We hire out garden and landscaping machines, and run and repair the fleet in our own depots. We need a battery-electric, radio-controlled tracked carrier with an open tray, to move stone, soil and plants where a loader can't go.

1. Carry 200 kg in a load space of at least 950 by 700 mm. Loose goods must not slide from one end to the other.
2. Pass a 1,000 mm gate. Be at most 1,300 mm long, with the loading edge no higher than 700 mm.
3. Weigh at most 190 kg empty, for our tail lifts.
4. Drive at 2.4 km/h or more with full load, and turn on the spot.
5. Climb, descend and hold on 15 degrees with the load spread over the tray, also with the power off.
6. Press on lawns with no more than 30 kPa on average, and clear 120 mm between the tracks.
7. Have a stop control on the machine that needs no software. Stop within 1 s of losing radio. A stop must not lift either end, wherever the load lies.
8. Let a dead machine be pushed or winched, but never driven while its brakes are released.
9. Drive for three hours on level ground with full load. One person must be able to change the battery on site without unloading.
10. Work outdoors all year in rain and mud.
11. Our fitters must be able to replace tracks, wheels and bearings with ordinary workshop tools. Bearings and seals must be trade sizes.
12. We expect 100 machines a year at about EUR 9,000 each, with no more than EUR 15,000 of dedicated tooling in all.

Processes and suppliers are open.

## Design

**What 390 kg asks of two tracks**

I size everything for the limits: 190 kg of machine and 200 kg of load, or 3,826 N. On 15 degrees the slope pulls with 990 N. Rolling resistance, taken as a tenth of the force square to the ground, adds 370 N, so climbing needs 1,360 N.

Turning on the spot is harder. With 615 mm of track on the ground and friction of 0.8, the turning moment is 0.8 x 3,826 x 0.615 / 4 = 471 N m. Over track centres of 740 mm that is 636 N a side, and 827 N with rolling resistance.

Lawn pressure sets the belt. Two 150 mm belts over 615 mm give 3,826 / 0.1845 = 21 kPa. Belts of 100 mm would give 31 kPa and fail.

**Why the sprocket is high and the tray lies over the tracks**

A sprocket level with the lower wheels, 108 mm up, gives a simpler loop. But the gear case reaches 63 mm below its output, so it would hang 45 mm above the ground, where 120 is asked. I raise the sprocket to 290 mm, and the track becomes a triangle.

A tray between the tracks would load lower, but only 590 mm is free there and the load needs 700. So the tray goes above them. The treads reach about 407 mm over the sprocket, the tray's floor lies at 480 and its rim at 620.

The price is balance. The front half of the tray has its middle 20 mm ahead of the idler axle. I put battery and electrics behind the sprocket, where they hold the tail down. In the front bay they would add to the nose.

**Motor, ratio and brake**

Each track has its own motor, so unequal speeds steer and no differential is needed. A 750 W motor gives 2.4 N m at 3,000 rpm. Through 40:1 at 90 percent that is 86 N m at 75 rpm. Ten teeth of 60 mm pitch have a pitch radius of 95.5 mm and make 0.75 m/s, or 2.7 km/h.

The turn needs 827 x 0.0955 = 79 N m. A ratio of 30:1 gives only 65 N m, and 50:1 only 2.2 km/h, so 40:1 it is.

A spring brake of 2 N m on the motor's tail holds 80 N m at the sprocket. The slope asks 990 / 2 x 0.0955 = 47. Its hand release latches, so a dead machine can be moved, and opens a contact in the stop circuit.

Track pull must not load the gears. The sprocket's shaft therefore runs in two 6205 bearings in a flanged housing of its own. At the peak of 172 N m the pull is 1,800 N, 47.5 mm outside the outer bearing, with 29 mm between bearings. The outer one bears 1,800 x 76.5 / 29 = 4.7 kN plus its share of the track's tension, against a static rating of 7.8 kN. That leaves room for about 1.15 kN of tension at the sprocket, and the tension to be set has still to be worked out.

Each hub has two keys. Counted as one and a half, they see 6,880 / 1.5 / (3 x 28) = 55 MPa at rated torque. One key alone would see 82.

**Wheels between the guide lugs**

Three wheels a side run in a folded channel of 5 mm S235. They are 22 mm wide at the rim, between rows of guide lugs 28 mm apart, and bridge the 10 mm sprocket pockets in the belt.

Each wheel turns on two 6204 bearings and is built up with axle and collars as one unit. It goes up into the open channel and takes one M12 bolt from each side, so a fitter changes it whole and presses bearings at the bench. The idler's bolts sit in slots. Two M14 screws and nuts set the tension, one at each cheek, over 55 mm.

**Frame without press tools**

At 100 a year and EUR 15,000 of tooling, pressings are out. Side plates, beams, housing and tray are laser-cut and folded, gussets and towing eyes only cut. Rails and cross tube are sawn S355 tube, all welded in a jig. Wheels and sprockets are ductile iron from sand moulds, whose patterns are cheap; shafts, axles and collars are turned.

An aluminium tray of the same 3 mm would save about 21 kg, which the model's 173 kg don't need. Steel is cheaper and welds to its stiffeners, so it stays, unless the longer track and stronger motors use up the 17 kg left.

The beams stand outside the side plates, so the ground tries to roll their outer sides up. Gussets tie beam to plate, and a post of rail tube inside each plate takes the roll up into the rail. The front gusset is 70 mm high where the others are 102, to leave room for the sagging top run.

A dead machine on a slope needs a rope before its brakes are let off, for with full load 990 N pull it down 15 degrees. So the frame has a towing eye at each end, of 10 mm S235 with a 24 mm hole. The front one stands on the front rail. The rear one is the tongue of a plate welded between the side plates, and reaches back under the housing. Winching up the slope takes 1,360 N and bends that plate to 1,360 x 564 / 4 / 4,167 = 46 MPa, where S235 yields at 235. The front rail, with a section modulus of 6,560 mm³, sees 29.

Two stands of 40 x 8 mm flat bar carry the tray. A welded cross plate in the tray keeps goods in their half, up to its height of 92 mm.

**A dry box that opens from behind**

The rear housing is 2 mm sheet with welded seams, two drains, and fans behind filter mats. The pack, 48 V and 35 Ah, slides out to the rear under the loaded tray once six M5 screws and the cover are off, the strap is slackened and the plug pulled. It weighs 11 kg and has two handles.

The electrics sit on an aluminium plate on the housing's slanting front wall, which is bolted to the steel bulkhead and leads heat away. Motor, sensor and brake cables pass through glands in the nose, just behind and above the motors.

The stop button and both release contacts lie in series and feed the contactor's coil and both brakes. Opening any of the three cuts the drives, and sets every brake that isn't released by hand, without software. The button stands on a guard at the tray's rear, about 600 mm up.

**Bought parts**

Tracks, motors, brakes, gearboxes, bearings, seals, battery, motor driver and switchgear are bought. At this volume none repays its own tooling.

**Assembly and repair**

1. Weld and coat the frame; fit brake resistor, tensioners and wheels.
2. Build each shaft, housing and sprocket at the bench and bolt it through the side plate to its gearbox. The four flange screws are driven through the sprocket's windows.
3. Fit motors, brakes and tracks, with the idlers run back.
4. Bolt on the housing, then equipment plate and cables.
5. Bolt on stands and tray; battery and cover go in last.

**Check against the brief**

1. Payload and space: sized for 200 kg, load test to come. Space met, 1,094 by 774 mm inside, divided across the middle. Loose goods: not shown. 200 kg of soil at 1,500 kg/m³ averages about 157 mm deep, heaped above the 137 mm walls, so some can pass over the 92 mm plate. How much higher it must be is to be found by trial.
2. Size: met, 890 wide, 1,176 long, rim at 620 mm.
3. Mass: to be tested. Tray and stands come to about 46 kg, the frame with its towing eyes to 42, wheels and tracks to 36, the drives to 23, and housing, battery and electrics to 26, or some 173 in all. The longer track and stronger motors of item 7 must fit into the 17 kg that are left. Neither is in the model yet: it still has the 615 mm track and the 750 W motors.
4. Speed: met by calculation, 2.7 km/h. Turning on the spot: to be tested. It asks 79 N m of a rated 86, which is a thin margin, though the peak is 172. The longer track of item 7 uses that margin up.
5. Slope: met by calculation, 1,800 N of rated pull against 1,360 N and 80 N m of brake against 47. Going down, 990 - 370 = 620 N at 0.75 m/s give back 465 W, against the brake resistor's 600. Turning on the slope draws on peak torque.
6. Ground: met, 21 kPa on average. Clearance is 142 mm at the side plates' feet and 160 under the cross tube and the rear towing eye. Under the beams, within the tracks' width, it is 68.
7. Stop control: met by the circuit. Radio loss within 1 s: to be tested with the firmware. Stop without lifting: missed. The brakes can give 2 x 80 / 0.0955 = 1,675 N, or 0.44 g at 390 kg. With the load shared I estimate tipping at 0.65 g, but with all of it in front at about 0.32 g, so the tail lifts. With all of it behind, a stop in reverse lifts the nose at about 0.37 g. There is no tilt sensor. Loads must be spread over both halves. Before release, idler and rear wheel must be set further apart, until neither end lifts with the load against either end wall. The longer track asks more than the rated 86 N m to turn, so stronger motors must come with it. Wheelbase, belt, beams, rollers and motors have still to be worked out together.
8. Dead machine: release and lock-out are met by the latching levers and their contacts. The frame has a towing eye at each end, fit by calculation to winch the loaded machine up the slope. On a slope, a rope from above must hold the machine before its brakes are let off. Reaching the levers under the tray, and winching, are to be tested.
9. Driving time: to be tested. Level driving takes about 400 W, so 1,680 Wh should last four hours. Battery change without unloading: met by the layout, handling to be tried.
10. Rain and mud: to be tested.
11. Repair: trade sizes met (6204, 6205, 32 x 45 x 7 seal). Levering tracks on and off, and pulling a sprocket to reach the drive's bearings, are to be tested.
12. Price: not costed. Laser-cut sheet, sand castings, the steel tray and bought drives serve it. Tooling: not costed either. Casting patterns and welding jigs must be priced against the EUR 15,000, and the machine against its 9,000, before release.

design.py (build123d, millimetres) builds the pieces and their assembly, and ends with product, the parts list, where each made piece names the folder of its shop programs. Its other words: bodies: what moves as one, the first standing still; joins: how the copies of a body hold; joints: a tree, each at 0 in the pose drawn; stops: copies that meet at the end of a range; couples: gears, screws, belts and cables; followers: pushed along until they touch; rolls: how it runs on the floor; cables: drawn only; order: each copy with the way it comes from, and how far; show: about six seconds of the product at work; along: threaded on before the wire is fixed; carries: the load of its use; yearly: how many are made in a year; spec: the ratings, loads, sizes and flows of such a product; drives: what moves each axis; tools: tool points with their payload. Part 1 of 3:

FILE: design.py
"""Radio-controlled tracked platform carrier: two rubber tracks, each with its own geared motor, under a steel tray."""
from math import acos, atan2, cos, degrees, hypot, pi, radians, sin, tan

from build123d import *

# x runs forward to the idlers, y to the left. The right side's copies come before the left side's.
SIDES = (-1, 1)
LEAD_IN = 0.5
M4_CLEAR, M5_CLEAR, M8_CLEAR, M12_CLEAR = 4.5, 5.5, 9, 13  # ISO 273
M5_LOOSE, M8_LOOSE = 6.5, 10.5  # across bends and between weldments

# Tray
TRAY_L, TRAY_W, TRAY_H, TRAY_T, TRAY_Z = 1100, 780, 140, 3, 480
TRAY_CORNER_R, TRAY_SEAM, TRAY_RELIEF = 20, 0.4, 2
RIM_BEVEL = 0.5  # on walls and divider
DIVIDER_H, DIVIDER_PLAY = 92, 1
TRAY_BOLT_Y = 188
STIFFENER_L, STIFFENER_W, STIFFENER_H, STIFFENER_T = 640, 60, 25, 4
GUARD_W, GUARD_OUT, GUARD_TOP, GUARD_SLOPE = 220, 76, 114, 30  # on the rear wall; the stop button's head stands 600 above the ground
STOP_DOWN, ANTENNA_DOWN, ANTENNA_Y, ANTENNA_L = 41, 54, 85, 40  # down the guard's slope
CLIP_X, CLIP_ON_SLANT, CLIP_DROP, CLIP_BORE = (-470, -340), (150, 20), 6, 6

# Chassis
CHASSIS_Y, CHASSIS_TOP, CHASSIS_FRONT = 288, 327, 320
PLATE_T, PLATE_R, PLATE_REAR, PLATE_FRONT = 6, 8, -405, 156
PLATE_HUMP_R, PLATE_TUCK = 62, 0.8  # the foot tucks into the beam's rounded corner
INNER_Y = CHASSIS_Y - PLATE_T
RAIL_W, RAIL_H, RAIL_T, RAIL_R, RAIL_REAR = 30, 70, 4, 5, -95
RAIL_Z = CHASSIS_TOP - RAIL_H / 2
RAIL_HOLE_D, RAIL_HOLE_X, RAIL_HOLE_DROP = 13, 240, 18
FRONT_HOLE_D, FRONT_HOLE_PITCH, FRONT_HOLE_DROP = 7, 140, 13
FRONT_HOLES = [(k - 1.5) * FRONT_HOLE_PITCH for k in range(4)]
CROSS_W, CROSS_T, CROSS_R, CROSS_X, CROSS_Z, VENT_D = 60, 4, 6, -230, 190, 6
STUB_W, STUB_T, STUB_R, STUB_L, STUB_MITRE, STUB_X = 30, 2, 3, 76, 60, -6
GUSSET_X, GUSSET_W, GUSSET_H, GUSSET_TOE = (-330, -126), 62, 102, 3
POST_X, POST_H = 80, 97
FRONT_GUSSET_X, FRONT_GUSSET_H = POST_X + (RAIL_H - RAIL_T) / 2, 70  # in line with the post's front wall
KNEE_R, KNEE_TO, KNEE_TOE, KNEE_LAP = 120, 250, 3, 30
CORNER_L, CORNER_TOE = 110, 12
LUG_T = 6
EYE_W, EYE_T, EYE_D, FRONT_EYE_OUT, REAR_EYE_OUT, EYE_BLEND_R = 50, 10, 24, 30, 85, 15  # towing eyes

# Stands of flat bar under the tray
STAND_W, STAND_T, STAND_R, STAND_LEAN = 40, 8, 10, 13
STAND_X = (CHASSIS_FRONT - RAIL_W / 2, -63)
STAND_BOLT_Y = (160, 238)  # the rear stand uses the outer pair only
STAND_TOP = TRAY_Z - STIFFENER_T
TOP_BAR_L, TOP_BAR_ACCESS_D = 520, 11
STAND_LUG_L = 32
RIVET_NUT_D, RIVET_NUT_L = 11, 14

# Rubber track 150 x 60 x 32
TRACK_W, TRACK_PITCH, TRACK_LINKS, TRACK_Y = 150, 60, 32, 370
BELT_T, BELT_EDGE_T, BELT_FLAT_W, TREAD_H = 15, 7, 70, 15
SPINE_W, SPINE_H = 26, 4
CORD_DEPTH = 10
GUIDE_H, GUIDE_GAP, GUIDE_W, GUIDE_L = 24, 28, 17, 30
POCKET_L, POCKET_W, POCKET_DEPTH = 36, 10, 16  # the wheels' treads bridge them, and run on a land of 5 at each side
SEAM_LINKS, SEAM_W, SEAM_H = (8.25, 17.25), 2, 0.6  # where the segments of the track's mould meet
FIRST_LINK = 2  # from under the rear roller
TREAD_FOOT = [(-12, 9), (12, 9), (28, 24), (24, 41), (13, 46), (2, 73), (-24, 73), (-11, 36)]
TREAD_CROWN = [(-6, 14), (6, 14), (20, 27), (18, 34), (7, 38), (-5, 58), (-15, 58), (-5, 36)]

# Track beams and wheels
WHEEL_D, ROLLER_D, RIM_W, RIM_EDGE = 156, 128, 22, 1
ROLLER_RIM_T, ROLLER_WEB_T = 8, 12
REAR_X, ROLLER_X, IDLER_X = -360, -50, 255
AXLE_Z, ROLLER_Z = TREAD_H + BELT_T + WHEEL_D / 2, TREAD_H + BELT_T + ROLLER_D / 2
BEAM_W, BEAM_H, BEAM_T, BEAM_TOP, BEAM_REAR, BEAM_FRONT, BEAM_END_R = 80, 80, 5, 148, -402, 299, 35
WINDOW_W, WINDOW_L, REAR_WINDOW_END, FRONT_WINDOW_END, WINDOW_CORNER_R = 30, 134, -237, 134, 10
SLOT_BACK, SLOT_AHEAD = 57, 15
RIB_X, RIB_H, RIB_PLAY = (-225, GUSSET_X[1], FRONT_GUSSET_X), 45, 0.3  # the guide lugs pass under them even with the belt pressed up to the cheeks
HUB_D, HUB_W, HUB_LIP_D, WEB_W, HUB_BLEND_R = 60, 52, 41, 24, 6
WHEEL_BEARING = (20, 47, 14)  # 6204: bore, outside, width
WHEEL_SEAT_D, AXLE_D = 46.99, 19.98  # M7 and g6 for 6204
WHEEL_CLIP = (49.5, 1.85)  # groove for DIN 472 47
SPACER_D, SPACER_BORE, SPACER_L, SLEEVE_EDGE = 28, 20.2, 13.8, 0.3
COLLAR_D, COLLAR_BORE, COLLAR_L, COLLAR_NOSE_L = 36, 19.95, 13.8, 6  # the stack is 0.6 narrower than the beam, whose cheeks the bolts draw in
AXLE_L = BEAM_W - 2 * BEAM_T - 2
AXLE_BOLT_D, AXLE_BOLT_L = 12, 30
AXLE_THREAD_L, AXLE_DRILL_D = 26, 10.2
AXLE_WASHER_D, AXLE_WASHER_T = 25.4, 3.4  # DIN 25201, wide

# Tensioners, one at each end of the idler's axle
BRACKET_T, BRACKET_H, BRACKET_BACK, BRACKET_AHEAD, BRACKET_LEG = 5, 36, 36, 18, 28
SCREW_D, SCREW_PITCH, SCREW_L, SCREW_OUT = 14, 2, 114, 15
SCREW_COLLAR_D, SCREW_COLLAR_L = 18, 5
SCREW_RELIEF_D, SCREW_RELIEF_L, SCREW_CENTRE = 11, 4, 2  # DIN 76
THREAD_END = SCREW_COLLAR_L + SCREW_RELIEF_L
TENSION_NUT_H = 12.8
TENSION_BACK = 40
TENSION_NUT_X = IDLER_X - BRACKET_BACK - SCREW_COLLAR_L - TENSION_BACK - TENSION_NUT_H
TENSION_LUG_H = 32

# Drive. Heights on its axis count outward from the side plate's outer face.
DRIVE_X, DRIVE_Z = -230, 290
TEETH, TOOTH_H, TOOTH_ROOT_L, TOOTH_TIP_L, TOOTH_W = 10, 15, 30, 12, 8
SPROCKET_R = round(TEETH * TRACK_PITCH / (2 * pi) - CORD_DEPTH, 1)
SPROCKET_RIM_W, SPROCKET_RIM_T, SPROCKET_WEB_T = 26, 13, 12
SPOKES, SPOKE_W, SPOKE_HUB_R, SPOKE_FILLET = 3, 34, 31, 13
SPROCKET_HUB_D, SPROCKET_HUB_IN, SPROCKET_HUB_OUT = 46, 26, 14
DRAFT, CAST_FILLET = 2, 3
SPROCKET_AT = TRACK_Y - CHASSIS_Y
DRIVE_BEARING = (25, 52, 15)  # 6205
DRIVE_SEAT_D, JOURNAL_D, SHAFT_END_D = 52.01, 25.01, 24.99  # H7 for 6205; k6 for 6205 and the sprocket (DIN 748); h6 in the gearbox
DRIVE_CLIP, SHAFT_CLIP = (55, 2.15), (23.9, 1.3)  # grooves for DIN 472 52 and DIN 471 25
SEAL, SEAL_LEAD = (32, 45, 7), (0.7, 2)  # DIN 3760, and the taper over which its lip slides on
FLANGE_D, FLANGE_T, FLANGE_PCD, BARREL_D, BARREL_L, SPIGOT_D, SPIGOT_L = 104, 10, 86, 66, 52, 61.9, 10
PLATE_BORE = 62.6
FLANGE_SCREW_LIFT = 34  # between flange and sprocket, as a screw is set in
BEARING_TOP, SHAFT_SPACER_L, SHAFT_SPACER_D, SHAFT_SPACER_BORE = 42, 14, 31, 25.2
BEARING_FOOT = BEARING_TOP - 2 * DRIVE_BEARING[2] - SHAFT_SPACER_L
COLLAR_TOP = SPROCKET_AT - SPROCKET_HUB_IN
SHAFT_TOP, SHAFT_FOOT = SPROCKET_AT + SPROCKET_HUB_OUT - 1, -53
KEY_W, KEY_H, KEY_L, KEY_DEPTH, KEYWAY_TO = 8, 7, 36, 4, 15.8  # DIN 6885 A, two opposite each other in each hub
KEY_AT = (COLLAR_TOP + KEY_L / 2 + 1, SHAFT_FOOT + KEY_L / 2 + 3)
END_WASHER_D, END_WASHER_BORE, END_WASHER_T, END_BOLT_D, END_BOLT_L = 38, 10.5, 7, 10, 25
END_THREAD_L, END_DRILL_D, END_DRILL_L = 24, 8.5, 28
END_DRILL_POINT = END_DRILL_D / 2 / tan(radians(70))
MOTOR_OFFSET, MOTOR_ANGLE = 55, 109
GEARBOX_R, GEARBOX_T, GEARBOX_COVER_T = 63, 54, 12
MOTOR_D, MOTOR_L, MOTOR_FLANGE_T = 100, 76, 8
MOTOR_SHAFT_D, MOTOR_SPIGOT_D, MOTOR_PCD = 14, 80, 112
BRAKE_D, BRAKE_L, BRAKE_PCD, BRAKE_TURN = 64, 24, 54, 60  # turned so that the lever points down and back
LEVER_L, LEVER_W, LEVER_T, LEVER_LIFT, LEVER_PIVOT_D, LEVER_SWING = 70, 10, 3, 5, 8, 40  # the brake's hand release
RATIO, MOTOR_NM, MOTOR_RPM, EFFICIENCY = 40, 2.4, 3000, 0.9

# Rear housing: its skin stands inside the edge of the two side panels
SKIN_T, SKIN_R, SKIN_W, PANEL_LIP = 2, 10, 578, 3
HOUSING_REAR, HOUSING_FLOOR, HOUSING_CHAMFER = -542, 223, 68
HOUSING_TOP, FLOOR_L, SLANT_L, SLANT_ANGLE, NOSE_ANGLE = 447, 106, 200, 50, 115
FLOOR_SEAM_X, TOP_SEAM_X = -490, -412
FAN_X, FAN_Z, FAN_W, FAN_T, FAN_HOLES = -460, 330, 80, 25, 71.5
FAN_SCREW_D, FAN_SCREW_L, FAN_PILOT_D, FILTER_T = 4.8, 19, 4.3, 8
DRAIN_X, DRAIN_Y, DRAIN_D = -465, 250, 6
GRILLE_SLOTS, GRILLE_IN, GRILLE_OUT, GRILLE_NARROW, GRILLE_WIDE, GRILLE_EYE = 16, 17, 35.5, 3, 7.5, 3
OPENING_W, OPENING_Z = 400, 251
COVER_LAP, COVER_SILL, GASKET_T, GASKET_GAP = 20, 14, 4.5, 3.1
COVER_SCREW_Z, COVER_SCREW_UP = (262, 345), 50
COVER_OVERBEND = 3  # degrees that the cover's roof flap is folded further than it sits
BULKHEAD_T, BULKHEAD_FROM, BULKHEAD_TO, HOUSING_BOLT_S, HOUSING_BOLT_Y = 6, 50, 128, (64, 114), 188  # up the slant
WELD_NUT_HOLE, WELD_NUT_AF, WELD_NUT_H = 10.5, 14, 6.5  # DIN 929 M8
BUSH_D, BUSH_HOLE = 9.5, 8  # round rivet bush M5
STUD_M5_HOLE, STANDOFF_M3_HOLE = 5, 4.2  # for self-clinching parts

# Electrics
BATTERY_X, BATTERY_Z, BATTERY_SIZE = -477, 252, (115, 380, 130)
GRIP_Y, GRIP_Z, GRIP_SIZE, GRIP_BAR = 100, 45, (34, 110, 70), (10, 14)  # the pack's two sunk handles
PACK_SOCKET_AT, PACK_PLUG_SIZE, PACK_PLUG_IN, PACK_PLUG_GRIP = (-26, 50), (37, 40, 16), 12, 0.04  # Anderson SB50
SADDLE_LEG_X, SADDLE_STOP_H, SADDLE_PLAY, SIDE_STOPS = -49, 24, 1.5, ((-41, -6), (28, 50))  # from the middle of the pack's underside
PAD_X, PAD_Y, PAD_SIZE, STRAP_X, STRAP_W, STRAP_T = 5, 110, (96, 40, 4), 11, 25, 1.5
PANEL_HOLE_D, ANTENNA_HOLE_D, GLAND_PLAY = 22.6, 6.8, 0.5  # IEC 60947-5-1: 22.3 to 22.7 when coated
SMA_D, SMA_PITCH = 6.35, 0.706  # 1/4-36 UNS
SWITCH_Y, SWITCH_UP, CHARGE_Z = 244, 48, 272  # key and isolator stand on the chamfer, within the tray's outline
GLANDS = {"right phases": (-54, 16), "left phases": (54, 16), "right hall": (-26, 12), "left hall": (26, 12), "right brake": (-82, 12), "left brake": (82, 12),
          "resistor": (0, 12), "stop": (-108, 12), "antenna": (108, 12)}  # y and thread
GLAND_PITCH, GLAND_PLATE = 1.5, (44, 260, 4)
RESISTOR_SIZE, RESISTOR_HOLES, RESISTOR_FOOT_T = (60, 335, 30), 320, 2
MOUNT_S, MOUNT_SIZE = 126, (124, 350, 6)
MOUNT_STUDS = [(s, y) for s in (-53, 53) for y in (-165, 165)]
DRIVER_AT, DRIVER_SIZE, DRIVER_HOLES = (6, 0), (84, 124, 28), (60, 114)
BOARD_AT, BOARD_SIZE, BOARD_HOLES, BOARD_LIFT = (0, -120), (88, 100, 1.6), (80, 92), 14
BOARD_CORNER_R, BOARD_HOLE_D = 3, 3.2
BOARD_PLUGS = {"supply": (-24, 43), "coil": (-7, 43), "driver": (8, 43), "right brake": (24, 43), "left brake": (37, 26), "left fan": (37, 12),
               "receiver": (37, -6), "key": (-22, -43), "stop": (-6, -43), "right fan": (10, -43)}
CONTACTOR_AT, CONTACTOR_HOLES = (14, 92), 58
FUSE_AT, FUSE_HOLES = (2, 142), 72
SMALL_FUSES, SMALL_FUSE_HOLES = {"charge": (-50, 112), "control": (-50, 52), "precharge": (-50, -8)}, 46
RECEIVER_X, RECEIVER_Y, RECEIVER_SIZE = -380, 240, (48, 34, 15)


def polar(r, angle, about=(0, 0)):
    return about[0] + r * cos(radians(angle)), about[1] + r * sin(radians(angle))


FLANGE_BOLTS = [polar(FLANGE_PCD / 2, 45 + 90 * k) for k in range(4)]
MOTOR_BOLTS = [polar(MOTOR_PCD / 2, 45 + 90 * k) for k in range(4)]
BRAKE_BOLTS, BRAKE_TAPS = ([polar(BRAKE_PCD / 2, turn + 120 * k) for k in range(3)] for turn in (0, BRAKE_TURN))
FAN_BOLTS = [(u * FAN_HOLES / 2, v * FAN_HOLES / 2) for u in SIDES for v in SIDES]

# Corners of the housing's skin, and a frame on each of its faces with z pointing out (on the slant: in)
HEEL = (HOUSING_REAR, HOUSING_FLOOR)
TOE = (HOUSING_REAR + FLOOR_L, HOUSING_FLOOR)
NOSE = polar(SLANT_L, SLANT_ANGLE, TOE)
NOSE_L = (HOUSING_TOP - NOSE[1]) / sin(radians(NOSE_ANGLE))
BROW = polar(NOSE_L, NOSE_ANGLE, NOSE)
CROWN = (HOUSING_REAR + HOUSING_CHAMFER, HOUSING_TOP)
NAPE = (HOUSING_REAR, HOUSING_TOP - HOUSING_CHAMFER)
ON_SLANT = Location((TOE[0], 0, TOE[1]), (0, -SLANT_ANGLE, 0))
ON_NOSE = Location((BROW[0], 0, BROW[1]), (0, 180 - NOSE_ANGLE, 0)) * Pos(NOSE_L / 2, 0, 0)
ON_BACK = Location((HOUSING_REAR, 0, 0), (0, -90, 0))
ON_CHAMFER = Location((NAPE[0], 0, NAPE[1]), (0, -45, 0))
ON_MOUNT = ON_SLANT * Pos(MOUNT_S, 0, SKIN_T + MOUNT_SIZE[2])
COVER_SCREWS = [face * Pos(u, side * (OPENING_W + COVER_LAP) / 2, 0) for side in SIDES
                for face, u in [*[(ON_BACK, z) for z in COVER_SCREW_Z], (ON_CHAMFER, COVER_SCREW_UP)]]
GLAND_PLACES = [(ON_NOSE * Pos(0, y, 0), d) for y, d in GLANDS.values()]
STUD_PLACES = [ON_SLANT * Pos(MOUNT_S + s, y) for s, y in MOUNT_STUDS]
HOUSING_BOLTS = [(s, side * HOUSING_BOLT_Y) for side in SIDES for s in HOUSING_BOLT_S]
KEY_SWITCH_AT, ISOLATOR_AT = (ON_CHAMFER * Pos(SWITCH_UP, side * SWITCH_Y, 0) for side in SIDES)
CHARGE_AT = ON_BACK * Pos(CHARGE_Z, SWITCH_Y, 0)
GUARD_AT, ON_GUARD = Pos(-TRAY_L / 2, 0, TRAY_Z), Location((0, 0, GUARD_TOP), (0, -GUARD_SLOPE, 0))
STOP_ON_GUARD, ANTENNA_ON_GUARD = ON_GUARD * Pos(-STOP_DOWN, 0), ON_GUARD * Pos(-ANTENNA_DOWN, ANTENNA_Y)
STOP_AT, ANTENNA_AT = GUARD_AT * STOP_ON_GUARD, GUARD_AT * ANTENNA_ON_GUARD
RESISTOR_AT = Location((CROSS_X - CROSS_W / 2, 0, CROSS_Z), (0, -90, 0))
DRIVER_SCREWS = [(DRIVER_AT[0] + u * DRIVER_HOLES[0] / 2, DRIVER_AT[1] + v * DRIVER_HOLES[1] / 2) for u in SIDES for v in SIDES]
CONTACTOR_SCREWS = [(CONTACTOR_AT[0] + u * CONTACTOR_HOLES / 2, CONTACTOR_AT[1]) for u in SIDES]
FUSE_SCREWS = [(FUSE_AT[0] + u * FUSE_HOLES / 2, FUSE_AT[1]) for u in SIDES]
SMALL_FUSE_SCREWS = [(u, v + side * SMALL_FUSE_HOLES / 2) for u, v in SMALL_FUSES.values() for side in SIDES]
BOARD_SCREWS = [(BOARD_AT[0] + u * BOARD_HOLES[0] / 2, BOARD_AT[1] + v * BOARD_HOLES[1] / 2) for u in SIDES for v in SIDES]

# The track's loop: centre and radius of the wheels that it wraps, and the way in which each run leaves its wheel
LOOP = [((REAR_X, AXLE_Z), WHEEL_D / 2), ((IDLER_X, AXLE_Z), WHEEL_D / 2), ((DRIVE_X, DRIVE_Z), SPROCKET_R)]


def leaving(a, b):
    """Direction, seen from wheel a's centre, of the point where the track leaves it for wheel b; and that run's length."""
    (pa, ra), (pb, rb) = a, b
    span = hypot(pb[0] - pa[0], pb[1] - pa[1])
    off = acos((ra - rb) / span)
    return degrees(atan2(pb[1] - pa[1], pb[0] - pa[0]) - off), span * sin(off)


RUNS = [leaving(LOOP[k], LOOP[(k + 1) % 3]) for k in range(3)]
WRAPS = [(RUNS[(k + 1) % 3][0] - RUNS[k][0]) % 360 for k in range(3)]
LOOP_L = sum(RUNS[k][1] + radians(WRAPS[k]) * (LOOP[(k + 1) % 3][1] + CORD_DEPTH) for k in range(3))


def on_loop(s):
    """Point of the track's inner face, and its outward direction, s along the cords from under the rear roller."""
    s %= LOOP_L
    for k, ((angle, run), wrap) in enumerate(zip(RUNS, WRAPS)):
        if s <= run:
            return polar(s, angle + 90, polar(LOOP[k][1], angle, LOOP[k][0])), angle
        centre, r = LOOP[(k + 1) % 3]
        turn = degrees((s - run) / (r + CORD_DEPTH))
        if turn <= wrap:
            return polar(r, angle + turn, centre), angle + turn
        s -= run + radians(wrap) * (r + CORD_DEPTH)


def link_frame(link):
    """Frame on the track's inner face at that link: z outward, x forward on the top run."""
    (x, z), angle = on_loop(FIRST_LINK + link * LOOP_L / TRACK_LINKS)
    return Location((x, 0, z), (0, 90 - angle, 0))


SPROCKET_ANGLE = on_loop(FIRST_LINK + 23.5 * LOOP_L / TRACK_LINKS)[1] - 3 * 360 / TEETH  # its teeth stand in the pockets
BASE = (Align.CENTER, Align.CENTER, Align.MIN)
HANG = (Align.CENTER, Align.CENTER, Align.MAX)


def shifted(points, d):
    """The polyline that runs d to the left of the given one."""
    ways = [(Vector(b) - Vector(a)).normalized() for a, b in zip(points, points[1:])]
    lefts = [Vector(-w.Y, w.X) for w in (ways[0], *ways, ways[-1])]
    return [tuple(Vector(p) + (a + b) * (d / (1 + a.dot(b))))[:2] for p, a, b in zip(points, lefts, lefts[1:])]


def nearest(sketch, point):
    return sketch.vertices().sort_by_distance((*point, 0))[0]


def folded(points, t, r, plane):
    """Section of a folded sheet that lies to the left of the points, with inside radius r."""
    other = shifted(points, t)
    with BuildSketch(plane) as section:
        Polygon(*points, *other[::-1], align=None)
        for a, b, c, inner in zip(points, points[1:], points[2:], other[1:]):
            left = (Vector(b) - Vector(a)).cross(Vector(c) - Vector(b)).Z > 0
            fillet(nearest(section, inner), r if left else r + t)
            fillet(nearest(section, b), r + t if left else r)
    return section.sketch


def lathe(*points):
    """Half section of a round piece, from (radius, height) or (radius, height, corner radius)."""
    with BuildSketch(Plane.XZ) as section:
        Polygon(*[p[:2] for p in points], align=None)
        for p in points:
            if len(p) > 2:
                fillet(nearest(section, p[:2]), p[2])
    return section.sketch


def tube(w, h, t, r, plane):
    with BuildSketch(plane) as section:
        RectangleRounded(w, h, r)
        RectangleRounded(w - 2 * t, h - 2 * t, r - t, mode=Mode.SUBTRACT)
    return section.sketch


# ---------------------------------------------------------------- tray and stands

def folded_tray():
    """One blank with four walls folded up; the corner seams are welded."""
    relief = 2 * TRAY_T + TRAY_RELIEF
    with BuildPart() as tray:
        for section, wall, across, along in ((Plane.YZ, Plane.XZ, TRAY_W, TRAY_L), (Plane.XZ, Plane.YZ, TRAY_L, TRAY_W)):
            half = across / 2
            extrude(folded([(-half, 2 * relief), (-half, 0), (half, 0), (half, 2 * relief)], TRAY_T, TRAY_T, section), along / 2 - relief, both=True)
            with BuildSketch(*[wall.offset(side * (half - TRAY_T / 2)) for side in SIDES]) as face:
                with Locations((0, TRAY_H)):
                    Rectangle(along - 2 * (TRAY_T + TRAY_SEAM), TRAY_H - relief, align=(Align.CENTER, Align.MAX))
                fillet(face.vertices().group_by(Axis.Y)[-1], TRAY_CORNER_R)
            extrude(amount=TRAY_T / 2, both=True)
        with Locations(*[(x, side * TRAY_BOLT_Y) for x in STAND_X for side in SIDES]):
            Hole(M8_CLEAR / 2)
    return tray.part


def make_tray():
    """The rim, over which hands lift the load, is bevelled inside and out; the bevels run out in the walls' rounded corners."""
    with BuildPart() as tray:
        add(folded_tray())
        for section, across, along in ((Plane.YZ, TRAY_W, TRAY_L), (Plane.XZ, TRAY_L, TRAY_W)):
            with BuildSketch(section):
                with Locations(*[(side * (across / 2 - inset), TRAY_H + RIM_BEVEL) for side in SIDES for inset in (0, TRAY_T)]):
                    RegularPolygon(2 * RIM_BEVEL, 4)
            extrude(amount=along / 2, both=True, mode=Mode.SUBTRACT)
    return tray.part


def divider_plate():
    with BuildPart() as divider:
        with BuildSketch(Plane.YZ) as face:
            Rectangle(TRAY_W - 2 * TRAY_T - DIVIDER_PLAY, DIVIDER_H, align=(Align.CENTER, Align.MIN))
            chamfer(face.vertices().group_by(Axis.Y)[0], 2 * TRAY_T)
        extrude(amount=TRAY_T / 2, both=True)
    return divider.part


def make_divider():
    """Its top edge is bevelled like the tray's rim."""
    with BuildPart() as divider:
        add(divider_plate())
        chamfer(divider.edges().filter_by(Axis.Y).group_by(Axis.Z)[-1], RIM_BEVEL)
    return divider.part


def make_tray_stiffener():
    """Channel under the floor, in which a stand's top bar lies"""
    half = STIFFENER_W / 2
    with BuildPart() as channel:
        extrude(folded([(half, -STIFFENER_H), (half, 0), (-half, 0), (-half, -STIFFENER_H)], STIFFENER_T, STIFFENER_T, Plane.XZ), STIFFENER_L / 2, both=True)
        with Locations(*[(0, side * TRAY_BOLT_Y) for side in SIDES]):
            Hole(M8_CLEAR / 2)
    return channel.part


def make_stop_guard():
    """Desk on the tray's rear wall, open below, for stop button and antenna. Its apron is the rearmost face of the machine,
    and its cheeks lead a push into the tray's floor"""
    half, low, relief, slope = GUARD_W / 2, 2 * TRAY_T, 2 * TRAY_T + TRAY_RELIEF, tan(radians(GUARD_SLOPE))
    knee, length = (-GUARD_OUT, GUARD_TOP - GUARD_OUT * slope), GUARD_OUT / cos(radians(GUARD_SLOPE))
    with BuildPart() as guard:
        apron = [(2 * relief - GUARD_OUT, half), (-GUARD_OUT, half), (-GUARD_OUT, -half), (2 * relief - GUARD_OUT, -half)]
        extrude(folded(apron, TRAY_T, TRAY_T, Plane.XY.offset(low)), knee[1] - relief - low, dir=(0, 0, 1))
        extrude(folded([polar(2 * relief, GUARD_SLOPE, knee), knee, (-GUARD_OUT, low)], TRAY_T, TRAY_T, Plane.XZ), half - relief, both=True)
        with BuildSketch(*[Plane.XZ.offset(side * (half - TRAY_T / 2)) for side in SIDES]):
            Polygon((relief - GUARD_OUT, low), (0, low), (0, GUARD_TOP), (relief - GUARD_OUT, knee[1] + relief * slope), align=None)
        extrude(amount=TRAY_T / 2, both=True)
        with Locations(ON_GUARD * Pos(relief - length, 0)):
            Box(length - relief - TRAY_T * slope, GUARD_W - 2 * (TRAY_T + TRAY_SEAM), TRAY_T, align=(Align.MIN, Align.CENTER, Align.MAX))
        for place, d in ((STOP_ON_GUARD, PANEL_HOLE_D), (ANTENNA_ON_GUARD, ANTENNA_HOLE_D)):
            with Locations(place):
                Cylinder(d / 2, 4 * TRAY_T, mode=Mode.SUBTRACT)
    return guard.part


def make_stand():
    """Flat bar bent to a foot and two posts that lean inward."""
    rise = STAND_TOP - STAND_T - CHASSIS_TOP
    foot = INNER_Y + STAND_T / 2
    head = foot - rise * tan(radians(STAND_LEAN))
    with BuildPart() as stand:
        extrude(folded([(-head, rise), (-foot, 0), (foot, 0), (head, rise)], STAND_T, STAND_R, Plane.YZ), STAND_W / 2, both=True)
        with Locations(*[(0, side * y) for side in SIDES for y in STAND_BOLT_Y]):
            Cylinder(M8_LOOSE / 2, STAND_T, align=BASE, mode=Mode.SUBTRACT)
    return stand.part


def make_top_bar():
    """Closes the stand; the large holes let a driver through to the bolts of its foot"""
    with BuildPart() as bar:
        with BuildSketch():
            RectangleRounded(STAND_W, TOP_BAR_L, 3)
            with Locations(*[(0, side * TRAY_BOLT_Y) for side in SIDES]):
                Circle(M8_LOOSE / 2, mode=Mode.SUBTRACT)
            with Locations(*[(0, side * y) for side in SIDES for y in STAND_BOLT_Y]):
                Circle(TOP_BAR_ACCESS_D / 2, mode=Mode.SUBTRACT)
        extrude(amount=-STAND_T)
    return bar.part


# ---------------------------------------------------------------- chassis

def make_right_side_plate():
    """Carries the drive; its foot is folded outward to meet the track beam. The outer face is y = 0."""
    shelf = TRACK_Y - BEAM_W / 2 - CHASSIS_Y + PLATE_TUCK
    slope = tan(radians(SLANT_ANGLE))
    wall_from = BEAM_TOP + PLATE_R
    with BuildPart() as plate:
        foot = folded([(0, wall_from + PLATE_T), (0, BEAM_TOP), (-shelf, BEAM_TOP)], PLATE_T, PLATE_R, Plane.YZ.offset(PLATE_REAR))
        extrude(foot, PLATE_FRONT - PLATE_REAR, dir=(1, 0, 0))
        with BuildSketch(Plane.XZ) as wall:
            Polygon((PLATE_REAR, wall_from), (PLATE_FRONT, wall_from), (PLATE_FRONT, CHASSIS_TOP),
                    (TOE[0] + (CHASSIS_TOP - TOE[1]) / slope, CHASSIS_TOP), (PLATE_REAR, TOE[1] + (PLATE_REAR - TOE[0]) * slope), align=None)
            with Locations((DRIVE_X, DRIVE_Z)):
                Circle(PLATE_HUMP_R)
            fillet([v for v in wall.vertices() if abs(v.Y - CHASSIS_TOP) < 0.01 and abs(v.X - DRIVE_X) < PLATE_HUMP_R], 20)
            with Locations(Location((DRIVE_X, DRIVE_Z), MOTOR_ANGLE)):
                Circle(PLATE_BORE / 2, mode=Mode.SUBTRACT)
                with Locations(*FLANGE_BOLTS):
                    Circle(M8_CLEAR / 2, mode=Mode.SUBTRACT)
        extrude(amount=PLATE_T, dir=(0, 1, 0))
    return plate.part


def make_left_side_plate():
    with BuildPart() as plate:
        add(make_right_side_plate())
        mirror(about=Plane.XZ, mode=Mode.REPLACE)
    return plate.part


def make_right_rail():
    """Tube along x, mitred to the front rail; the origin is the middle of the mitre."""
    with BuildPart() as rail:
        extrude(tube(RAIL_W, RAIL_H, RAIL_T, RAIL_R, Plane.YZ.offset(RAIL_REAR - STAND_X[0])), CHASSIS_FRONT - RAIL_REAR + 1)
        split(bisect_by=Plane((0, 0, 0), z_dir=(-1, -1, 0)))
        with Locations(Location((RAIL_HOLE_X - STAND_X[0], -RAIL_W / 2, RAIL_H / 2 - RAIL_HOLE_DROP), (90, 0, 0))):
            Hole(RAIL_HOLE_D / 2, RAIL_W / 2)
    return rail.part


def make_left_rail():
    with BuildPart() as rail:
        add(make_right_rail())
        mirror(about=Plane.XZ, mode=Mode.REPLACE)
    return rail.part


def make_front_rail():
    half = INNER_Y - RAIL_W / 2
    with BuildPart() as rail:
        extrude(tube(RAIL_W, RAIL_H, RAIL_T, RAIL_R, Plane.XZ), INNER_Y + 1, both=True)
        for side in SIDES:
            split(bisect_by=Plane((0, side * half, 0), z_dir=(1, -side, 0)))
        with Locations(Location((RAIL_W / 2, 0, RAIL_H / 2 - FRONT_HOLE_DROP), (0, 90, 0))):
            with Locations(*[(0, y) for y in FRONT_HOLES]):
                Hole(FRONT_HOLE_D / 2, RAIL_W / 2)
        with Locations(*[(0, side * y, RAIL_H / 2) for side in SIDES for y in STAND_BOLT_Y]):
            Hole(RIVET_NUT_D / 2, RAIL_H / 2)
    return rail.part


def make_cross_tube():
    """Ties the side plates together under the drives, and carries and cools the brake resistor"""
    with BuildPart() as cross:
        extrude(tube(CROSS_W, CROSS_W, CROSS_T, CROSS_R, Plane.XZ), INNER_Y, both=True)
        with Locations((0, 0, -CROSS_W / 2)):
            Cylinder(VENT_D / 2, CROSS_W / 2, align=BASE, mode=Mode.SUBTRACT)
        with Locations(*[Location((-CROSS_W / 2, side * RESISTOR_HOLES / 2, 0), (0, -90, 0)) for side in SIDES]):
            Hole(5 / 2, CROSS_W / 2)
    return cross.part


def make_side_post():
    """Offcut of the rails' tube, open below, inside the side plate behind the front gusset: it takes the beam's roll up into the rail"""
    with BuildPart() as post:
        extrude(tube(RAIL_H, RAIL_W, RAIL_T, RAIL_R, Plane.XY), -POST_H)
    return post.part


def make_bulkhead():
    """Slanting plate between the side plates, on which the housing is bolted"""
    with BuildPart() as plate:
        with BuildSketch():
            with Locations((BULKHEAD_FROM, 0)):
                Rectangle(BULKHEAD_TO - BULKHEAD_FROM, 2 * INNER_Y, align=(Align.MIN, Align.CENTER))
            with Locations(*HOUSING_BOLTS):
                Circle(WELD_NUT_HOLE / 2, mode=Mode.SUBTRACT)
        extrude(amount=-BULKHEAD_T)
    return plate.part


STUB_MID = STUB_L - STUB_W / 2 * tan(radians(STUB_MITRE))


def make_deck_bracket():
    """Tapered stub of tube inside each rail, along x from the rail's face."""
    with BuildPart() as stub:
        extrude(tube(STUB_W, STUB_W, STUB_T, STUB_R, Plane.YZ), STUB_L + 1)
        split(bisect_by=Plane((STUB_MID, 0, 0), z_dir=(-1, 0, tan(radians(STUB_MITRE)))))
    return stub.part


def make_stand_lug():
    """Takes the rear stand's bolt"""
    with BuildPart() as lug:
        with BuildSketch() as face:
            Rectangle(STAND_LUG_L, STAND_W, align=(Align.MIN, Align.CENTER))
            fillet(face.vertices().group_by(Axis.X)[-1], 12)
            with Locations((INNER_Y - RAIL_W - STAND_BOLT_Y[1], 0)):
                Circle(M8_CLEAR / 2, mode=Mode.SUBTRACT)
        extrude(amount=-LUG_T)
    return lug.part


def gusset_plate(height):
    with BuildPart() as gusset:
        with BuildSketch(Plane.XZ):
            relief = 2 * PLATE_T
            Polygon((relief, 0), (GUSSET_W, 0), (GUSSET_W, GUSSET_TOE), (PLATE_T, height), (0, height), (0, relief), align=None)
        extrude(amount=PLATE_T / 2, both=True)
    return gusset.part


def make_gusset():
    return gusset_plate(GUSSET_H)


def make_front_gusset():
    """Lower than the others, so that the track's top run sags clear of it"""
    return gusset_plate(FRONT_GUSSET_H)


def make_rail_knee():
    """Curved web between the side plate's front edge and the rail's underside, which is z = 0."""
    reach = KNEE_TO - PLATE_FRONT
    depth = KNEE_R - (KNEE_R ** 2 - reach ** 2) ** 0.5
    toe = reach - (KNEE_R ** 2 - (KNEE_R - KNEE_TOE) ** 2) ** 0.5
    with BuildPart() as knee:
        with BuildSketch(Plane.XZ):
            Polygon((-KNEE_LAP, 0), (-KNEE_LAP, -depth), (toe, -depth), (toe, 0), align=None)
            with Locations((reach, -KNEE_R)):
                Circle(KNEE_R, mode=Mode.SUBTRACT)
        extrude(amount=PLATE_T / 2, both=True)
    return knee.part


def make_corner_plate():
    """Braces a front corner of the chassis from inside, low between the two rails"""
    with BuildPart() as plate:
        with BuildSketch():
            Polygon((CORNER_TOE, 0), (CORNER_L, 0), (CORNER_L, CORNER_TOE), (CORNER_TOE, CORNER_L), (0, CORNER_L), (0, CORNER_TOE), align=None)
        extrude(amount=LUG_T)
    return plate.part


def make_front_towing_eye():
    """Stands upright on the front rail's face, which is x = 0"""
    with BuildPart() as eye:
        with BuildSketch(Plane.XZ):
            Rectangle(FRONT_EYE_OUT, EYE_W, align=(Align.MIN, Align.CENTER))
            with Locations((FRONT_EYE_OUT, 0)):
                Circle(EYE_W / 2)
                Circle(EYE_D / 2, mode=Mode.SUBTRACT)
        extrude(amount=EYE_T / 2, both=True)
    return eye.part


def make_rear_towing_plate():
    """Lies between the side plates' tails; its tongue reaches back under the housing and ends in the eye"""
    with BuildPart() as plate:
        with BuildSketch() as face:
            Rectangle(EYE_W, 2 * INNER_Y, align=(Align.MIN, Align.CENTER))
            Rectangle(REAR_EYE_OUT, EYE_W, align=(Align.MAX, Align.CENTER))
            fillet([nearest(face, (0, side * EYE_W / 2)) for side in SIDES], EYE_BLEND_R)
            with Locations((-REAR_EYE_OUT, 0)):
                Circle(EYE_W / 2)
                Circle(EYE_D / 2, mode=Mode.SUBTRACT)
        extrude(amount=EYE_T)
    return plate.part


def make_beam():
    """Channel, open below, with round-ended cheeks and three windows for the wheels."""
    half, low = BEAM_W / 2, BEAM_TOP - BEAM_H
    rear, front = BEAM_REAR + BEAM_END_R, BEAM_FRONT - BEAM_END_R
    with BuildPart() as beam:
        extrude(folded([(half, low), (half, BEAM_TOP), (-half, BEAM_TOP), (-half, low)], BEAM_T, BEAM_T, Plane.YZ.offset(rear)), front - rear, dir=(1, 0, 0))
        with BuildSketch(*[Plane.XZ.offset(side * (half - BEAM_T / 2)) for side in SIDES]):
            SlotCenterPoint(((rear + front) / 2, low + BEAM_END_R), (front, low + BEAM_END_R), 2 * BEAM_END_R)
        extrude(amount=BEAM_T / 2, both=True)
        with BuildSketch(Plane.XZ):
            with Locations((REAR_X, AXLE_Z), (ROLLER_X, ROLLER_Z)):
                Circle(M12_CLEAR / 2)
            SlotCenterPoint((IDLER_X + (SLOT_AHEAD - SLOT_BACK) / 2, AXLE_Z), (IDLER_X + SLOT_AHEAD, AXLE_Z), M12_CLEAR)
        extrude(amount=half, both=True, mode=Mode.SUBTRACT)
        with BuildSketch(Plane.XY.offset(BEAM_TOP)):
            for x, length in ((ROLLER_X, WINDOW_L), (rear, 2 * (REAR_WINDOW_END - rear)), (front, 2 * (front - FRONT_WINDOW_END))):
                with Locations((x, 0)):
                    SlotOverall(length, WINDOW_W)
        extrude(amount=-BEAM_T, mode=Mode.SUBTRACT)
        fillet([e for e in beam.edges().filter_by(Axis.Z) if abs(e.center().X - (rear + front) / 2) > (front - rear) / 2 - 0.01 and abs(abs(e.center().Y) - WINDOW_W / 2) < 0.01], WINDOW_CORNER_R)
    return beam.part


def make_beam_rib():
    """Stands across the channel between the wheels, so that the outer cheek bears its half of their load"""
    with BuildPart() as rib:
        with BuildSketch(Plane.YZ) as face:
            Rectangle(BEAM_W - 2 * BEAM_T - RIB_PLAY, RIB_H, align=(Align.CENTER, Align.MAX))
            chamfer(face.vertices().group_by(Axis.Y)[-1], BEAM_T + 1)
        extrude(amount=PLATE_T / 2, both=True)
    return rib.part


# ---------------------------------------------------------------- wheels and tensioners

WHEEL_SEAT = SPACER_L / 2 + WHEEL_BEARING[2]


def wheel_face(stock=0):
    """One face of the large wheel, from the hub to the rim."""
    return [(HUB_D / 2 + stock, WEB_W / 2 + stock, HUB_BLEND_R), (WHEEL_D / 2 - 10, RIM_W / 2 + stock)]


def roller_face(stock=0):
    """One face of the roller, from the hub to the rim, with a web that is left as cast."""
    inside, lean = ROLLER_D / 2 - ROLLER_RIM_T, tan(radians(5 * DRAFT))
    return [(HUB_D / 2, ROLLER_WEB_T / 2, CAST_FILLET), (inside - (RIM_W - ROLLER_WEB_T) / 2 * lean, ROLLER_WEB_T / 2, CAST_FILLET), (inside + stock * lean, RIM_W / 2 + stock)]


def wheel(d, hub, face):
    """Disc wheel for two 6204 bearings, which lie between a lip and a circlip."""
    seat, groove, end = WHEEL_SEAT_D / 2, WHEEL_CLIP[0] / 2, HUB_W / 2
    face = [*hub, *face, (d / 2 - RIM_EDGE, RIM_W / 2), (d / 2, RIM_W / 2 - RIM_EDGE)]
    with BuildPart() as disc:
        revolve(lathe((HUB_LIP_D / 2, -end), *[(r, -z, *more) for r, z, *more in face], *face[::-1], (seat + 1, end), (seat, end - 1),
                      (seat, WHEEL_SEAT + WHEEL_CLIP[1]), (groove, WHEEL_SEAT + WHEEL_CLIP[1]), (groove, WHEEL_SEAT), (seat, WHEEL_SEAT),
                      (seat, -WHEEL_SEAT), (HUB_LIP_D / 2, -WHEEL_SEAT)), Axis.Z)
    return disc.part


def cast_hub(stock=0):
    """End of a hub whose outside has draft."""
    return [(HUB_D / 2 - ((HUB_W - ROLLER_WEB_T) / 2 + stock) * tan(radians(DRAFT)), HUB_W / 2 + stock)]


TURNED_HUB = [(HUB_D / 2 - 1, HUB_W / 2), (HUB_D / 2, HUB_W / 2 - 1)]


def make_wheel():
    return wheel(WHEEL_D, TURNED_HUB, wheel_face())


def make_roller():
    return wheel(ROLLER_D, cast_hub(), roller_face())


def make_axle():
    """Tapped M12 from both ends into one through hole"""
    with BuildPart() as axle:
        Cylinder(AXLE_D / 2, AXLE_L)
        chamfer(axle.edges().filter_by(GeomType.CIRCLE), 1)
        Hole(AXLE_DRILL_D / 2)
        with Locations(*[Plane.XY.offset(side * (AXLE_L - AXLE_THREAD_L) / 2) for side in SIDES]):
            Cylinder(AXLE_BOLT_D / 2, AXLE_THREAD_L, mode=Mode.SUBTRACT)
    return axle.part


def sleeve(d, bore, length):
    with BuildPart() as ring:
        Cylinder(d / 2, length, align=BASE)
        Hole(bore / 2)
        chamfer(ring.edges().filter_by(GeomType.CIRCLE), SLEEVE_EDGE)
    return ring.part


def make_wheel_spacer():
    return sleeve(SPACER_D, SPACER_BORE, SPACER_L)


COLLAR_OUTLINE = [(SPACER_D / 2 - SLEEVE_EDGE, 0), (SPACER_D / 2, SLEEVE_EDGE), (SPACER_D / 2, COLLAR_NOSE_L), (COLLAR_D / 2, COLLAR_NOSE_L),
                  (COLLAR_D / 2, COLLAR_L - 1), (COLLAR_D / 2 - 1, COLLAR_L)]


def make_axle_collar():
    """Pressed on each end of an axle, so that the wheel goes into the beam as one unit. Its nose bears on the inner ring,
    and its wide, chamfered end spreads the bolt's clamp over the cheek"""
    bore = COLLAR_BORE / 2
    with BuildPart() as collar:
        revolve(lathe((bore, LEAD_IN), (bore + LEAD_IN, 0), *COLLAR_OUTLINE, (bore, COLLAR_L)), Axis.Z)
    return collar.part


def make_tension_bracket():
    """Angle under each bolt of the idler; the tension screw is welded to its leg."""
    with BuildPart() as bracket:
        extrude(folded([(-BRACKET_BACK, BRACKET_LEG), (-BRACKET_BACK, 0), (BRACKET_AHEAD, 0)], BRACKET_T, BRACKET_T, Plane.XZ), BRACKET_H / 2, both=True)
        fillet(bracket.edges().filter_by(Axis.Z).group_by(Axis.X)[-1], 2)
        fillet(bracket.edges().filter_by(Axis.X).group_by(Axis.Z)[-1], 6)
        Hole(M12_CLEAR / 2)
    return bracket.part


def make_tension_screw():
    """Its collar takes the weld, away from the thread, and stops the nut."""
    r, relief, collar = SCREW_D / 2, SCREW_RELIEF_D / 2, SCREW_COLLAR_D / 2
    with BuildPart() as screw:
        revolve(lathe((0, 0), (collar, 0), (collar, SCREW_COLLAR_L), (relief, SCREW_COLLAR_L), (relief, THREAD_END), (r, THREAD_END),
                      (r, SCREW_L - 1.5), (r - 1.5, SCREW_L), (SCREW_CENTRE, SCREW_L), (0, SCREW_L - SCREW_CENTRE)), Axis.Z)
    return screw.part


def make_tension_lug():
    with BuildPart() as lug:
        with BuildSketch():
            Rectangle(SCREW_OUT, TENSION_LUG_H, align=(Align.MAX, Align.CENTER))
            Circle(TENSION_LUG_H / 2)
            split(bisect_by=Plane.YZ.offset(-SCREW_OUT))
            Circle(SCREW_D / 2 + 0.5, mode=Mode.SUBTRACT)
        extrude(amount=LUG_T / 2, both=True)
    return lug.part


def tapered(foot, crown, low, high, side=1):
    """A block of rubber between two outlines; side mirrors it across the track."""
    with BuildPart() as block:
        for points, z in ((foot, low), (crown, high)):
            with BuildSketch(Plane.XY.offset(z)):
                Polygon(*[(u, side * v) for u, v in points][::side], align=None)
        loft(ruled=True)
    return block.part


def oblong(length, v0, v1, corner):
    u = length / 2
    return [(corner - u, v0), (u - corner, v0), (u, v0 + corner), (u, v1 - corner), (u - corner, v1), (corner - u, v1), (-u, v1 - corner), (-u, v0 + corner)]

def make_track():
    """Endless rubber track: paired tread bars outside, paired guide lugs and the sprocket's pockets inside."""
    half = [(BELT_FLAT_W / 2, 0), (TRACK_W / 2, BELT_T - BELT_EDGE_T), (TRACK_W / 2, BELT_T), (SPINE_W / 2 + SPINE_H, BELT_T), (SPINE_W / 2, BELT_T + SPINE_H)]
    outline = half + [(-v, n) for v, n in half[::-1]]
    inner, sunk = GUIDE_GAP / 2, 3
    bars = [tapered(TREAD_FOOT, TREAD_CROWN, BELT_T - sunk, BELT_T + TREAD_H, side) for side in SIDES]
    guides = [tapered(oblong(GUIDE_L, inner, inner + GUIDE_W, 4), oblong(GUIDE_L / 3, inner + 3, inner + GUIDE_W - 6, 2), sunk, -GUIDE_H, side) for side in SIDES]
    pocket = tapered(oblong(POCKET_L + 2, -POCKET_W / 2, POCKET_W / 2, 1), oblong(POCKET_L - 14, -POCKET_W / 2, POCKET_W / 2, 1), -sunk, POCKET_DEPTH)
    dimple = tapered(oblong(POCKET_L - 4, -7, 7, 3), oblong(POCKET_L, -9, 9, 3), BELT_T + SPINE_H - 2, BELT_T + SPINE_H + 1)
    with BuildPart() as seam:
        with BuildSketch(Plane.YZ):
            Polygon(*shifted([outline[-1], *outline, outline[0]], -SEAM_H)[1:-1], align=None)
        extrude(amount=SEAM_W / 2, both=True)
    with BuildPart() as track:
        for k, ((angle, run), wrap) in enumerate(zip(RUNS, WRAPS)):
            for which, (centre, r) in enumerate((LOOP[k], LOOP[(k + 1) % 3])):
                x, z = polar(r, angle, centre)
                way = polar(1, angle + 90)
                with BuildSketch(Plane((x, 0, z), x_dir=(0, -1, 0), z_dir=(way[0], 0, way[1]))):
                    Polygon(*outline, align=None)
                if which:
                    revolve(axis=Axis((centre[0], 0, centre[1]), (0, -1, 0)), revolution_arc=wrap)
                else:
                    extrude(amount=run, dir=(way[0], 0, way[1]))
        with Locations(*[link_frame(k) for k in SEAM_LINKS]):
            add(seam.part)
        with Locations(*[link_frame(k + 0.5) for k in range(TRACK_LINKS)]):
            add([pocket, dimple], mode=Mode.SUBTRACT)
        with Locations(*[link_frame(k) for k in range(TRACK_LINKS)]):
            add(bars + guides)
    return track.part


# ---------------------------------------------------------------- drive

def sprocket_body(stock=0):
    """The sprocket as cast, parted at its mid-plane, with stock on both ends of the hub."""
    lean = tan(radians(DRAFT))
    rim, web, hub, inside = SPROCKET_RIM_W / 2, SPROCKET_WEB_T / 2, SPROCKET_HUB_D / 2, SPROCKET_R - SPROCKET_RIM_T
    out, back = SPROCKET_HUB_OUT + stock, SPROCKET_HUB_IN + stock
    face = [(SPROCKET_R - rim * lean, rim, 2), (inside + (rim - web) * lean, rim, 2), (inside, web, CAST_FILLET), (hub, web, CAST_FILLET)]
    root, foot, tip = SPROCKET_R - 4, SPROCKET_R - 1, SPROCKET_R + TOOTH_H
    with BuildPart() as tooth:
        with BuildSketch() as flanks:
            Polygon((root, -TOOTH_ROOT_L / 2 - 2), (tip, -TOOTH_TIP_L / 2), (tip, TOOTH_TIP_L / 2), (root, TOOTH_ROOT_L / 2 + 2), align=None)
            fillet(flanks.vertices().group_by(Axis.X)[-1], 4)
        extrude(amount=rim - 3, both=True, taper=DRAFT)
        cheek = [(root - 2, rim - 3.5), (foot, rim - 3.5), (foot, TOOTH_W / 2, CAST_FILLET), (tip + 1, TOOTH_W / 2)]
        revolve(lathe(*[(r, -z, *more) for r, z, *more in cheek], *cheek[::-1]), Axis.Z, mode=Mode.INTERSECT)
    with BuildPart() as body:
        revolve(lathe((0, -back), (hub - (back - web) * lean, -back), *[(r, -z, f) for r, z, f in face[::-1]], (SPROCKET_R, 0), *face,
                      (hub - (out - web) * lean, out), (0, out)), Axis.Z)
        with PolarLocations(0, TEETH):
            add(tooth.part)
        with BuildSketch(mode=Mode.PRIVATE) as windows:
            Circle(inside - CAST_FILLET - 1)
            Circle(SPOKE_HUB_R, mode=Mode.SUBTRACT)
            with PolarLocations(0, SPOKES):
                Rectangle(SPROCKET_R, SPOKE_W, align=(Align.MIN, Align.CENTER), mode=Mode.SUBTRACT)
            fillet(windows.vertices(), SPOKE_FILLET)
        extrude(windows.sketch, web + 1, both=True, taper=-DRAFT, mode=Mode.SUBTRACT)
    return body.part


def make_sprocket():
    bore = DRIVE_BEARING[0] / 2
    with BuildPart() as sprocket:
        add(sprocket_body())
        revolve(lathe((0, -SPROCKET_HUB_IN), (bore + LEAD_IN, -SPROCKET_HUB_IN), (bore, LEAD_IN - SPROCKET_HUB_IN), (bore, SPROCKET_HUB_OUT), (0, SPROCKET_HUB_OUT)), Axis.Z, mode=Mode.SUBTRACT)
        Box(2 * KEYWAY_TO, KEY_W, 4 * SPROCKET_HUB_IN, mode=Mode.SUBTRACT)
    return sprocket.part


SHAFT_OUTLINE = [(SHAFT_END_D / 2 - 1, SHAFT_FOOT), (SHAFT_END_D / 2, SHAFT_FOOT + 1), (SHAFT_END_D / 2, BEARING_FOOT - SHAFT_CLIP[1]),
                 (SHAFT_CLIP[0] / 2, BEARING_FOOT - SHAFT_CLIP[1]), (SHAFT_CLIP[0] / 2, BEARING_FOOT), (JOURNAL_D / 2, BEARING_FOOT),
                 (JOURNAL_D / 2, BEARING_TOP), (SEAL[0] / 2 - LEAD_IN, BEARING_TOP), (SEAL[0] / 2, BEARING_TOP + 1), (SEAL[0] / 2, COLLAR_TOP - SEAL_LEAD[1]),
                 (SEAL[0] / 2 - SEAL_LEAD[0], COLLAR_TOP), (JOURNAL_D / 2, COLLAR_TOP), (JOURNAL_D / 2, SHAFT_TOP - 1), (JOURNAL_D / 2 - 1, SHAFT_TOP)]


def make_drive_shaft():
    """Two keys at each end; its collar carries the seal's lip and parts sprocket from bearing"""
    with BuildPart() as shaft:
        revolve(lathe((0, SHAFT_FOOT), *SHAFT_OUTLINE, (END_BOLT_D / 2, SHAFT_TOP), (END_BOLT_D / 2, SHAFT_TOP - END_THREAD_L), (END_DRILL_D / 2, SHAFT_TOP - END_THREAD_L),
                      (END_DRILL_D / 2, SHAFT_TOP - END_DRILL_L), (0, SHAFT_TOP - END_DRILL_L - END_DRILL_POINT)), Axis.Z)
        with BuildSketch(*[Plane.YZ.offset(side * (DRIVE_BEARING[0] / 2 - KEY_DEPTH + KEY_H / 2)) for side in SIDES]):
            with Locations(*[(0, z) for z in KEY_AT]):
                SlotOverall(KEY_L, KEY_W, rotation=90)
        extrude(amount=KEY_H / 2, both=True, mode=Mode.SUBTRACT)
    return shaft.part


def make_bearing_housing():
    """Flanged barrel for two 6205 bearings and a lip seal; its spigot centres the gearbox"""
    seat, groove, seal, spigot, barrel, flange = DRIVE_SEAT_D / 2, DRIVE_CLIP[0] / 2, SEAL[1] / 2, SPIGOT_D / 2, BARREL_D / 2, FLANGE_D / 2
    with BuildPart() as housing:
        revolve(lathe((seat + LEAD_IN, -SPIGOT_L), (spigot - LEAD_IN, -SPIGOT_L), (spigot, LEAD_IN - SPIGOT_L), (spigot, 0), (flange - LEAD_IN, 0), (flange, LEAD_IN),
                      (flange, FLANGE_T - 1), (flange - 1, FLANGE_T), (barrel, FLANGE_T, 2), (barrel, BARREL_L - 2), (barrel - 2, BARREL_L),
                      (seal + LEAD_IN, BARREL_L), (seal, BARREL_L - LEAD_IN), (seal, BEARING_TOP), (seat, BEARING_TOP), (seat, BEARING_FOOT), (groove, BEARING_FOOT),
                      (groove, BEARING_FOOT - DRIVE_CLIP[1]), (seat, BEARING_FOOT - DRIVE_CLIP[1]), (seat, LEAD_IN - SPIGOT_L)), Axis.Z)
        with Locations(*FLANGE_BOLTS):
            Hole(M8_CLEAR / 2)
    return housing.part


def make_shaft_spacer():
    return sleeve(SHAFT_SPACER_D, SHAFT_SPACER_BORE, SHAFT_SPACER_L)


def make_end_washer():
    return sleeve(END_WASHER_D, END_WASHER_BORE, END_WASHER_T)


# ---------------------------------------------------------------- rear housing

def make_housing_side():
    """Side panel with the fan's grille; the origin is the fan's axis."""
    outline = shifted([BROW, CROWN, NAPE, HEEL, TOE, NOSE, BROW, CROWN], -PANEL_LIP)[1:-1]
    with BuildSketch() as slot:
        with Locations((GRILLE_IN, 0)):
            Circle(GRILLE_NARROW / 2)
        with Locations((GRILLE_OUT, 0)):
            Circle(GRILLE_WIDE / 2)
        lean = degrees(acos((GRILLE_NARROW - GRILLE_WIDE) / 2 / (GRILLE_OUT - GRILLE_IN)))
        Polygon(polar(GRILLE_NARROW / 2, -lean, (GRILLE_IN, 0)), polar(GRILLE_WIDE / 2, -lean, (GRILLE_OUT, 0)),
                polar(GRILLE_WIDE / 2, lean, (GRILLE_OUT, 0)), polar(GRILLE_NARROW / 2, lean, (GRILLE_IN, 0)), align=None)
    with BuildPart() as panel:
        with BuildSketch(Plane.XZ) as face:
            Polygon(*[(x - FAN_X, z - FAN_Z) for x, z in outline], align=None)
            fillet(face.vertices(), SKIN_R + SKIN_T + PANEL_LIP)
            with PolarLocations(0, GRILLE_SLOTS):
                add(slot.sketch, mode=Mode.SUBTRACT)
            Circle(GRILLE_EYE / 2, mode=Mode.SUBTRACT)
            with Locations(*FAN_BOLTS):
                Circle(M5_CLEAR / 2, mode=Mode.SUBTRACT)
        extrude(amount=SKIN_T / 2, both=True)
    return panel.part


def make_housing_front():
    """Floor, slant, nose and roof from one blank, with two drains and the holes for bolts, glands and equipment plate."""
    with BuildPart() as skin:
        extrude(folded([(FLOOR_SEAM_X, HOUSING_FLOOR), TOE, NOSE, BROW, (TOP_SEAM_X, HOUSING_TOP)], SKIN_T, SKIN_R, Plane.XZ), SKIN_W / 2, both=True)
        holes = [*[(place, d + GLAND_PLAY) for place, d in GLAND_PLACES], *[(ON_SLANT * Pos(s, y), M8_LOOSE) for s, y in HOUSING_BOLTS],
                 *[(place, STUD_M5_HOLE) for place in STUD_PLACES], *[(Pos(DRAIN_X, side * DRAIN_Y, HOUSING_FLOOR), DRAIN_D) for side in SIDES]]
        for place, d in holes:
            with Locations(place):
                Cylinder(d / 2, 4 * SKIN_T, mode=Mode.SUBTRACT)
    return skin.part


def make_gland_plate():
    """Tapped strip inside the nose, so that the glands screw in from outside without nuts"""
    with BuildPart() as plate:
        with BuildSketch():
            RectangleRounded(*GLAND_PLATE[:2], 5)
            for y, d in GLANDS.values():
                with Locations((0, y)):
                    Circle(d / 2, mode=Mode.SUBTRACT)
        extrude(amount=-GLAND_PLATE[2])
    return plate.part


def opening():
    """Block that takes the service opening out of back, chamfer and roof."""
    with BuildPart() as block:
        with Locations((TOP_SEAM_X, 0, OPENING_Z)):
            Box(SLANT_L, OPENING_W, HOUSING_TOP, align=(Align.MAX, Align.CENTER, Align.MIN))
    return block.part


def make_housing_back():
    """Roof, chamfer, back and floor from one blank."""
    with BuildPart() as skin:
        extrude(folded([(TOP_SEAM_X, HOUSING_TOP), CROWN, NAPE, HEEL, (FLOOR_SEAM_X, HOUSING_FLOOR)], SKIN_T, SKIN_R, Plane.XZ), SKIN_W / 2, both=True)
        add(opening(), mode=Mode.SUBTRACT)
        for place, d in [*[(place, PANEL_HOLE_D) for place in (KEY_SWITCH_AT, ISOLATOR_AT, CHARGE_AT)], *[(place, BUSH_HOLE) for place in COVER_SCREWS]]:
            with Locations(place):
                Cylinder(d / 2, 4 * SKIN_T, mode=Mode.SUBTRACT)
    return skin.part


def lid(gap, t, hole, frame):
    """A sheet that follows back, chamfer and roof at a gap, whole or as a frame."""
    line = shifted([(HOUSING_REAR, OPENING_Z - COVER_SILL), NAPE, CROWN, (TOP_SEAM_X + COVER_LAP, HOUSING_TOP)], gap)
    with BuildPart() as sheet:
        extrude(folded(line, t, SKIN_R + SKIN_T + gap, Plane.XZ), OPENING_W / 2 + COVER_LAP, both=True)
        fillet([e for e in sheet.edges().filter_by(GeomType.LINE) if abs(e.length - t) < 0.01], 6)
        if frame:
            add(opening(), mode=Mode.SUBTRACT)
        with Locations(*COVER_SCREWS):
            Cylinder(hole / 2, 20, mode=Mode.SUBTRACT)
    return sheet.part


def make_service_cover():
    """Closes the back of the housing. No driver reaches its roof flap under the tray, so that is sprung down onto the gasket by its fold"""
    return lid(GASKET_GAP, SKIN_T, M5_LOOSE, False)
